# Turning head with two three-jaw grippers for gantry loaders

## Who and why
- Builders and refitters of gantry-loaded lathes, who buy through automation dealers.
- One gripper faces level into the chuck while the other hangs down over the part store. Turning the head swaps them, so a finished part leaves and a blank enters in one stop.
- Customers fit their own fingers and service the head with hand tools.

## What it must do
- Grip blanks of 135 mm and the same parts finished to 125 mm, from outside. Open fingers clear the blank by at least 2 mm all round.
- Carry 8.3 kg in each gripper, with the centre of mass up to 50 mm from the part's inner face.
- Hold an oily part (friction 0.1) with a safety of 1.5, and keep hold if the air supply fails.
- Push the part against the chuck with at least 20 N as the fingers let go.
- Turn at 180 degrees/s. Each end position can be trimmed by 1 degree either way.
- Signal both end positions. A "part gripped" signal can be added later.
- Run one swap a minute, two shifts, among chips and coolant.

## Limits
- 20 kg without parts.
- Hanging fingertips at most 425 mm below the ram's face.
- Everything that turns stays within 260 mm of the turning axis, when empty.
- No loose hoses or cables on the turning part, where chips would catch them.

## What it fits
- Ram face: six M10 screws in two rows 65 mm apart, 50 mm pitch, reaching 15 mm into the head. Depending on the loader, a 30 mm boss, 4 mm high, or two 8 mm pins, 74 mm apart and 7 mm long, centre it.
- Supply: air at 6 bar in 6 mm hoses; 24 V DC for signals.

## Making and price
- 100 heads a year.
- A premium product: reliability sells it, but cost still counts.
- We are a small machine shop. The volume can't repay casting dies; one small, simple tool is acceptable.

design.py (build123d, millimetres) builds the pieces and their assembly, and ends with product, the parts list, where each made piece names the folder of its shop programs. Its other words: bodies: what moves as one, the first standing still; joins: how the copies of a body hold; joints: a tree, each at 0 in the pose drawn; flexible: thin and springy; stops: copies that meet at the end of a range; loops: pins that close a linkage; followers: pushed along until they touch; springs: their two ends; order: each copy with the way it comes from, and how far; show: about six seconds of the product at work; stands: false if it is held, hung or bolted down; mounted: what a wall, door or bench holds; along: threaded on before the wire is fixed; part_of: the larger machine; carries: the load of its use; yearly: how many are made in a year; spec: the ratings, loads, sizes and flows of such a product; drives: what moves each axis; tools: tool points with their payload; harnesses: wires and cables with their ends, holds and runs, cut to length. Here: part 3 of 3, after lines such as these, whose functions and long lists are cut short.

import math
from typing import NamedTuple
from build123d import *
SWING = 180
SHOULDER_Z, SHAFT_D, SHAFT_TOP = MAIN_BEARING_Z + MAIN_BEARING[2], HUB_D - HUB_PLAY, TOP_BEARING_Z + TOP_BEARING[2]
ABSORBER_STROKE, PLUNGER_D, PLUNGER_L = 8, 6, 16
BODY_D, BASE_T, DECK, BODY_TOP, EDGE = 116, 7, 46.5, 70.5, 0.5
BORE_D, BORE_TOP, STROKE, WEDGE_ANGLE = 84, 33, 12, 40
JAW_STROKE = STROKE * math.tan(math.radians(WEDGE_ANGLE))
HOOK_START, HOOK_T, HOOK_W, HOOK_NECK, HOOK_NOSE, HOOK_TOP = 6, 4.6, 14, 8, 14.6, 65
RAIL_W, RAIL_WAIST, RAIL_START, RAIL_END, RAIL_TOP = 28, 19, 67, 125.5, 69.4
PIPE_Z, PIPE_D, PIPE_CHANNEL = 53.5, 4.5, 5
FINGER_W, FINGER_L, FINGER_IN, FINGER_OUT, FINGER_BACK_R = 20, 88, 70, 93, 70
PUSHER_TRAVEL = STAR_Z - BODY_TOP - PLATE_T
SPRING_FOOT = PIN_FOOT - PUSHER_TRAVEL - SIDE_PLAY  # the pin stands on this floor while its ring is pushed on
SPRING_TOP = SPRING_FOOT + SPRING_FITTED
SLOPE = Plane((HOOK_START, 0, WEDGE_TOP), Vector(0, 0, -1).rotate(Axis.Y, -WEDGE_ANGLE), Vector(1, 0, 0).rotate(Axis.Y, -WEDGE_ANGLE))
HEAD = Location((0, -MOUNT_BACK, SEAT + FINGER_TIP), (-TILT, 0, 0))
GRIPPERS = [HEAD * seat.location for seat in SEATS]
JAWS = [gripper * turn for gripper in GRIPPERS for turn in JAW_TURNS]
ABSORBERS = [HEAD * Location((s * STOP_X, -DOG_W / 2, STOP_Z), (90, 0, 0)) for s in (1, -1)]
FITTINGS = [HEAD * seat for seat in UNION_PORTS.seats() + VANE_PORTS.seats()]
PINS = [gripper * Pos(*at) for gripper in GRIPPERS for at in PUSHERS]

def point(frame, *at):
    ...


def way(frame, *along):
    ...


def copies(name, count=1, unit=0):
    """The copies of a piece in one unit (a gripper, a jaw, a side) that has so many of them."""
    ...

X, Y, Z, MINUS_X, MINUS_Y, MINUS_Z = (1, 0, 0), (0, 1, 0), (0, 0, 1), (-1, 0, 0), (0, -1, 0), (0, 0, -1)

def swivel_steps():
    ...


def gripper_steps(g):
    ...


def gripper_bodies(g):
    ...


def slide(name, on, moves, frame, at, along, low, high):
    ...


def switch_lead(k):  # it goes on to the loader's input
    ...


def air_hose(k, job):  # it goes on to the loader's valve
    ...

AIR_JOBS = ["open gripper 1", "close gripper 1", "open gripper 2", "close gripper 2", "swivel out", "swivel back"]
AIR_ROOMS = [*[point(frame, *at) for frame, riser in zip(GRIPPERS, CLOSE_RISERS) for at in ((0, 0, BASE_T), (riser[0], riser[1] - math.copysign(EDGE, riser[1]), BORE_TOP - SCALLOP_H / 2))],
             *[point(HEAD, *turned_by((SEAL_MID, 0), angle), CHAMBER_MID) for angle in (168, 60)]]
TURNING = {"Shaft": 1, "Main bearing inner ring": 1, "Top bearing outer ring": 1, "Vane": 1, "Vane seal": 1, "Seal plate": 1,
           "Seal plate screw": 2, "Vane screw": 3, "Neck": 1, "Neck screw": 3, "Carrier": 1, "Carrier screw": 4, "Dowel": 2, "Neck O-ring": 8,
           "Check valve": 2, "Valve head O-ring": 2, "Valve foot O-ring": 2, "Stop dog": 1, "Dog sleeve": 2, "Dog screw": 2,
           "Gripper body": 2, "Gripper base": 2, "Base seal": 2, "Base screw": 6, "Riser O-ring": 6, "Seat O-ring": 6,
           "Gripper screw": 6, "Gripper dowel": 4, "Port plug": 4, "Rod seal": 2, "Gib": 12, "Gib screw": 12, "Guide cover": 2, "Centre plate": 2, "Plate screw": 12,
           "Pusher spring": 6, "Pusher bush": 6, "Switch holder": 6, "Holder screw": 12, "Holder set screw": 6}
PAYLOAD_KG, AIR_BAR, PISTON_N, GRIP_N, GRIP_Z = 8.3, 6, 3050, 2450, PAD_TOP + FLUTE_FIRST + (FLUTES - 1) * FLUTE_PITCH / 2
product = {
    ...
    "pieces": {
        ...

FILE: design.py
        **{name: {"bought": size} for name, size in {
            "Seal plate screw": "ISO7380 M4x10", "Vane screw": "ISO4762 M5x20", "Divider screw": "ISO4762 M6x50", "Neck screw": "ISO4762 M6x20",
            "Carrier screw": "ISO4762 M8x35", "Gripper screw": "ISO4762 M6x30", "Piston screw": "ISO4762 M6x20",
            "Finger screw": "ISO4762 M8x20", "Base screw": "ISO10642 M5x16",
            "Dowel": "ISO2338 6x16", "Divider dowel": "ISO2338 5x12", "Cover dowel": "ISO2338 5x12",
            "Gripper dowel": "ISO2338 5x24", "Finger dowel": "ISO2338 5x20"}.items()},
    },
    "bodies": {
        "housing": ["Housing-1"],
        "carrier": [copy for name, count in TURNING.items() for copy in copies(name, count)],
        **gripper_bodies(0), **gripper_bodies(1),
        "right plunger": ["Absorber plunger-1"], "left plunger": ["Absorber plunger-2"],
    },
    # All screws go in with medium threadlocker, the port plugs with thread sealant. Seals, guides and hooks are greased.
    "joins": [
        ["Main bearing outer ring-1", "Housing-1", "press"], ["Main bearing inner ring-1", "Shaft-1", "press"], ["Top bearing outer ring-1", "Shaft-1", "press"],
        *[[copy, "Housing-1", "press"] for copy in ("Divider dowel-1", *copies("Cover dowel", 2), "Hub seal-1")], ["Hub seal-2", "End cover-1", "press"],
        *[[pin, host, "press"] for pin, host in zip(copies("Dowel", 4), ("Neck-1", "Carrier-1", "Housing-1", "Housing-1"))],
        *[[sleeve, "Carrier-1", "press"] for sleeve in copies("Dog sleeve", 2)],
        *[[f"{name}-{j}", f"Base jaw-{j}", how] for j in range(1, 7) for name, how in (("Finger dowel", "press"), ("Oiler", "press"), ("Grease pipe", "glue"))],
        *[[copy, f"{host}-{g + 1}", how] for g in (0, 1) for name, count, host, how in (
            ("Gripper dowel", 2, "Gripper body", "press"), ("Pusher bush", 3, "Gripper body", "press"),
            ("Spring pin", 1, "Wedge", "press")) for copy in copies(name, count, g)],
    ],
    "joints": [
        {"name": "swivel", "type": "hinge", "on": "housing", "moves": "carrier", "at": point(HEAD, 0, 0, SHOULDER_Z), "axis": way(HEAD, *Z), "range": [0, SWING]},
        *[slide(f"grip {g + 1}", "carrier", f"piston {g + 1}", frame, (0, 0, BORE_TOP), MINUS_Z, 0, STROKE) for g, frame in enumerate(GRIPPERS)],
        *[slide(f"jaw {j + 1}", "carrier", f"jaw {j + 1}", frame, (RAIL_START, 0, PIPE_Z), MINUS_X, 0, JAW_STROKE) for j, frame in enumerate(JAWS)],
        *[slide(f"pusher {g + 1}", "carrier", f"pusher {g + 1}", frame, (0, 0, BODY_TOP), MINUS_Z, 0, PUSHER_TRAVEL) for g, frame in enumerate(GRIPPERS)],
        slide("right absorber", "housing", "right plunger", ABSORBERS[0], (0, 0, 0), MINUS_Z, 0, ABSORBER_STROKE),
        slide("left absorber", "housing", "left plunger", ABSORBERS[1], (0, 0, 0), MINUS_Z, -ABSORBER_STROKE, 0),
    ],
    "loops": [{"between": [f"piston {j // 3 + 1}", f"jaw {j + 1}"], "type": "slot", "at": point(frame * SLOPE.location, 12, 0, HOOK_T / 2),
               "axis": way(frame, *Y), "along": way(frame, *SLOPE.x_dir)} for j, frame in enumerate(JAWS)],
    "followers": [{"joint": f"{side} absorber", "between": [f"Absorber plunger-{k}", "Stop dog-1"], "toward": 1} for k, side in ((1, "right"), (2, "left"))],
    "stops": [
        {"joint": "swivel", "at": 0, "between": ["Stop dog-1", "Shock absorber-1"]},
        {"joint": "swivel", "at": SWING, "between": ["Stop dog-1", "Shock absorber-2"]},
        *[stop for n in (1, 2) for stop in (
            {"joint": f"grip {n}", "at": 0, "between": [f"Piston-{n}", f"Gripper body-{n}"]},
            {"joint": f"grip {n}", "at": STROKE, "between": [f"Piston-{n}", f"Gripper base-{n}"]},
            {"joint": f"pusher {n}", "at": 0, "between": [f"Pusher pin-{3 * n}", f"Pusher bush-{3 * n}"]},
            {"joint": f"pusher {n}", "at": PUSHER_TRAVEL, "between": [f"Pusher star-{n}", f"Centre plate-{n}"]})],
    ],
    "springs": [{"copy": f"Pusher spring-{k + 1}", "from": ["carrier", point(frame, 0, 0, SPRING_FOOT)], "to": [f"pusher {k // 3 + 1}", point(frame, 0, 0, SPRING_TOP)]}
                for k, frame in enumerate(PINS)],
    # Rated at 6 bar and peak at 7. At 6 bar the vane gives 29.2 N m, of which its seals take about 6; a closing piston gives 3140 N, less about 90.
    "drives": [
        {"joint": "swivel", "by": ["Housing-1", "Vane-1"], "rated": 23, "peak": 27, "speed": 180},
        *[{"joint": f"grip {n}", "by": [f"Gripper body-{n}", f"Piston-{n}"], "rated": PISTON_N, "peak": 3550, "speed": 120} for n in (1, 2)],
    ],
    "tools": [{"on": f"Gripper body-{g + 1}", "at": point(frame, 0, 0, GRIP_Z), "payload_kg": PAYLOAD_KG} for g, frame in enumerate(GRIPPERS)],
    "carries": [{"on": copies("Finger", 3, g), "newtons": round(9.81 * PAYLOAD_KG)} for g in (0, 1)],
    # Supplies, all from the loader:
    #   24 V DC, 20 mA a switch: each switch's own lead takes +24 V and 0 V in and its signal to a loader input (swivel at 0, swivel at 180).
    #   Air, 6 bar, from three 5/2 double-solenoid valves with exhaust throttles, which keep their state at an emergency stop:
    #   fittings 1 and 2 open and close gripper 1, 3 and 4 gripper 2, through the shaft's union and drilled ways; 5 and 6 turn the vane.
    #   Under each gripper, behind hose and union, a check valve shuts in the closing air if the supply fails; only the air that opens unlocks it.
    "harnesses": [switch_lead(0), switch_lead(1), *[air_hose(k, job) for k, job in enumerate(AIR_JOBS)]],
    "order": [*swivel_steps(), *gripper_steps(0), *gripper_steps(1)],
    "show": [
        {"move": {"pusher 1": PUSHER_TRAVEL - 1, "pusher 2": PUSHER_TRAVEL - 1}, "seconds": 0.5},
        {"move": {"grip 2": STROKE}, "seconds": 0.5},
        {"move": {"grip 1": STROKE}, "seconds": 0.5},
        {"move": {"swivel": SWING}, "seconds": 1.8},
        {"move": {"grip 2": 0, "pusher 2": 0}, "seconds": 0.5},
        {"move": {"grip 1": 0, "pusher 1": 0}, "seconds": 0.5},
        {"move": {"swivel": 0}, "seconds": 1.8},
    ],
    "spec": {
        "grams": 17900,
        "volts": 24,
        "work": [{"drive": f"grip {g + 1}", "by": "fluid", "out": f"jaw {3 * g + 1}", "travel": round(JAW_STROKE), "newtons": GRIP_N, "rated": PISTON_N} for g in (0, 1)],
        "loads": [*[{"in": copy, "bar": AIR_BAR} for copy in ("Housing-1", "Gripper body-1")],
                  {"on": "Finger-1", "newtons": round(GRIP_N / 3), "way": way(JAWS[0], *X), "at": point(JAWS[0], FINGER_IN, 0, GRIP_Z)}],
        "flows": [{"of": "air", "bar": AIR_BAR, "bore": 2, "in": point(fitting, 0, 0, -6), "out": room} for fitting, room in zip(FITTINGS, AIR_ROOMS)],
    },
}
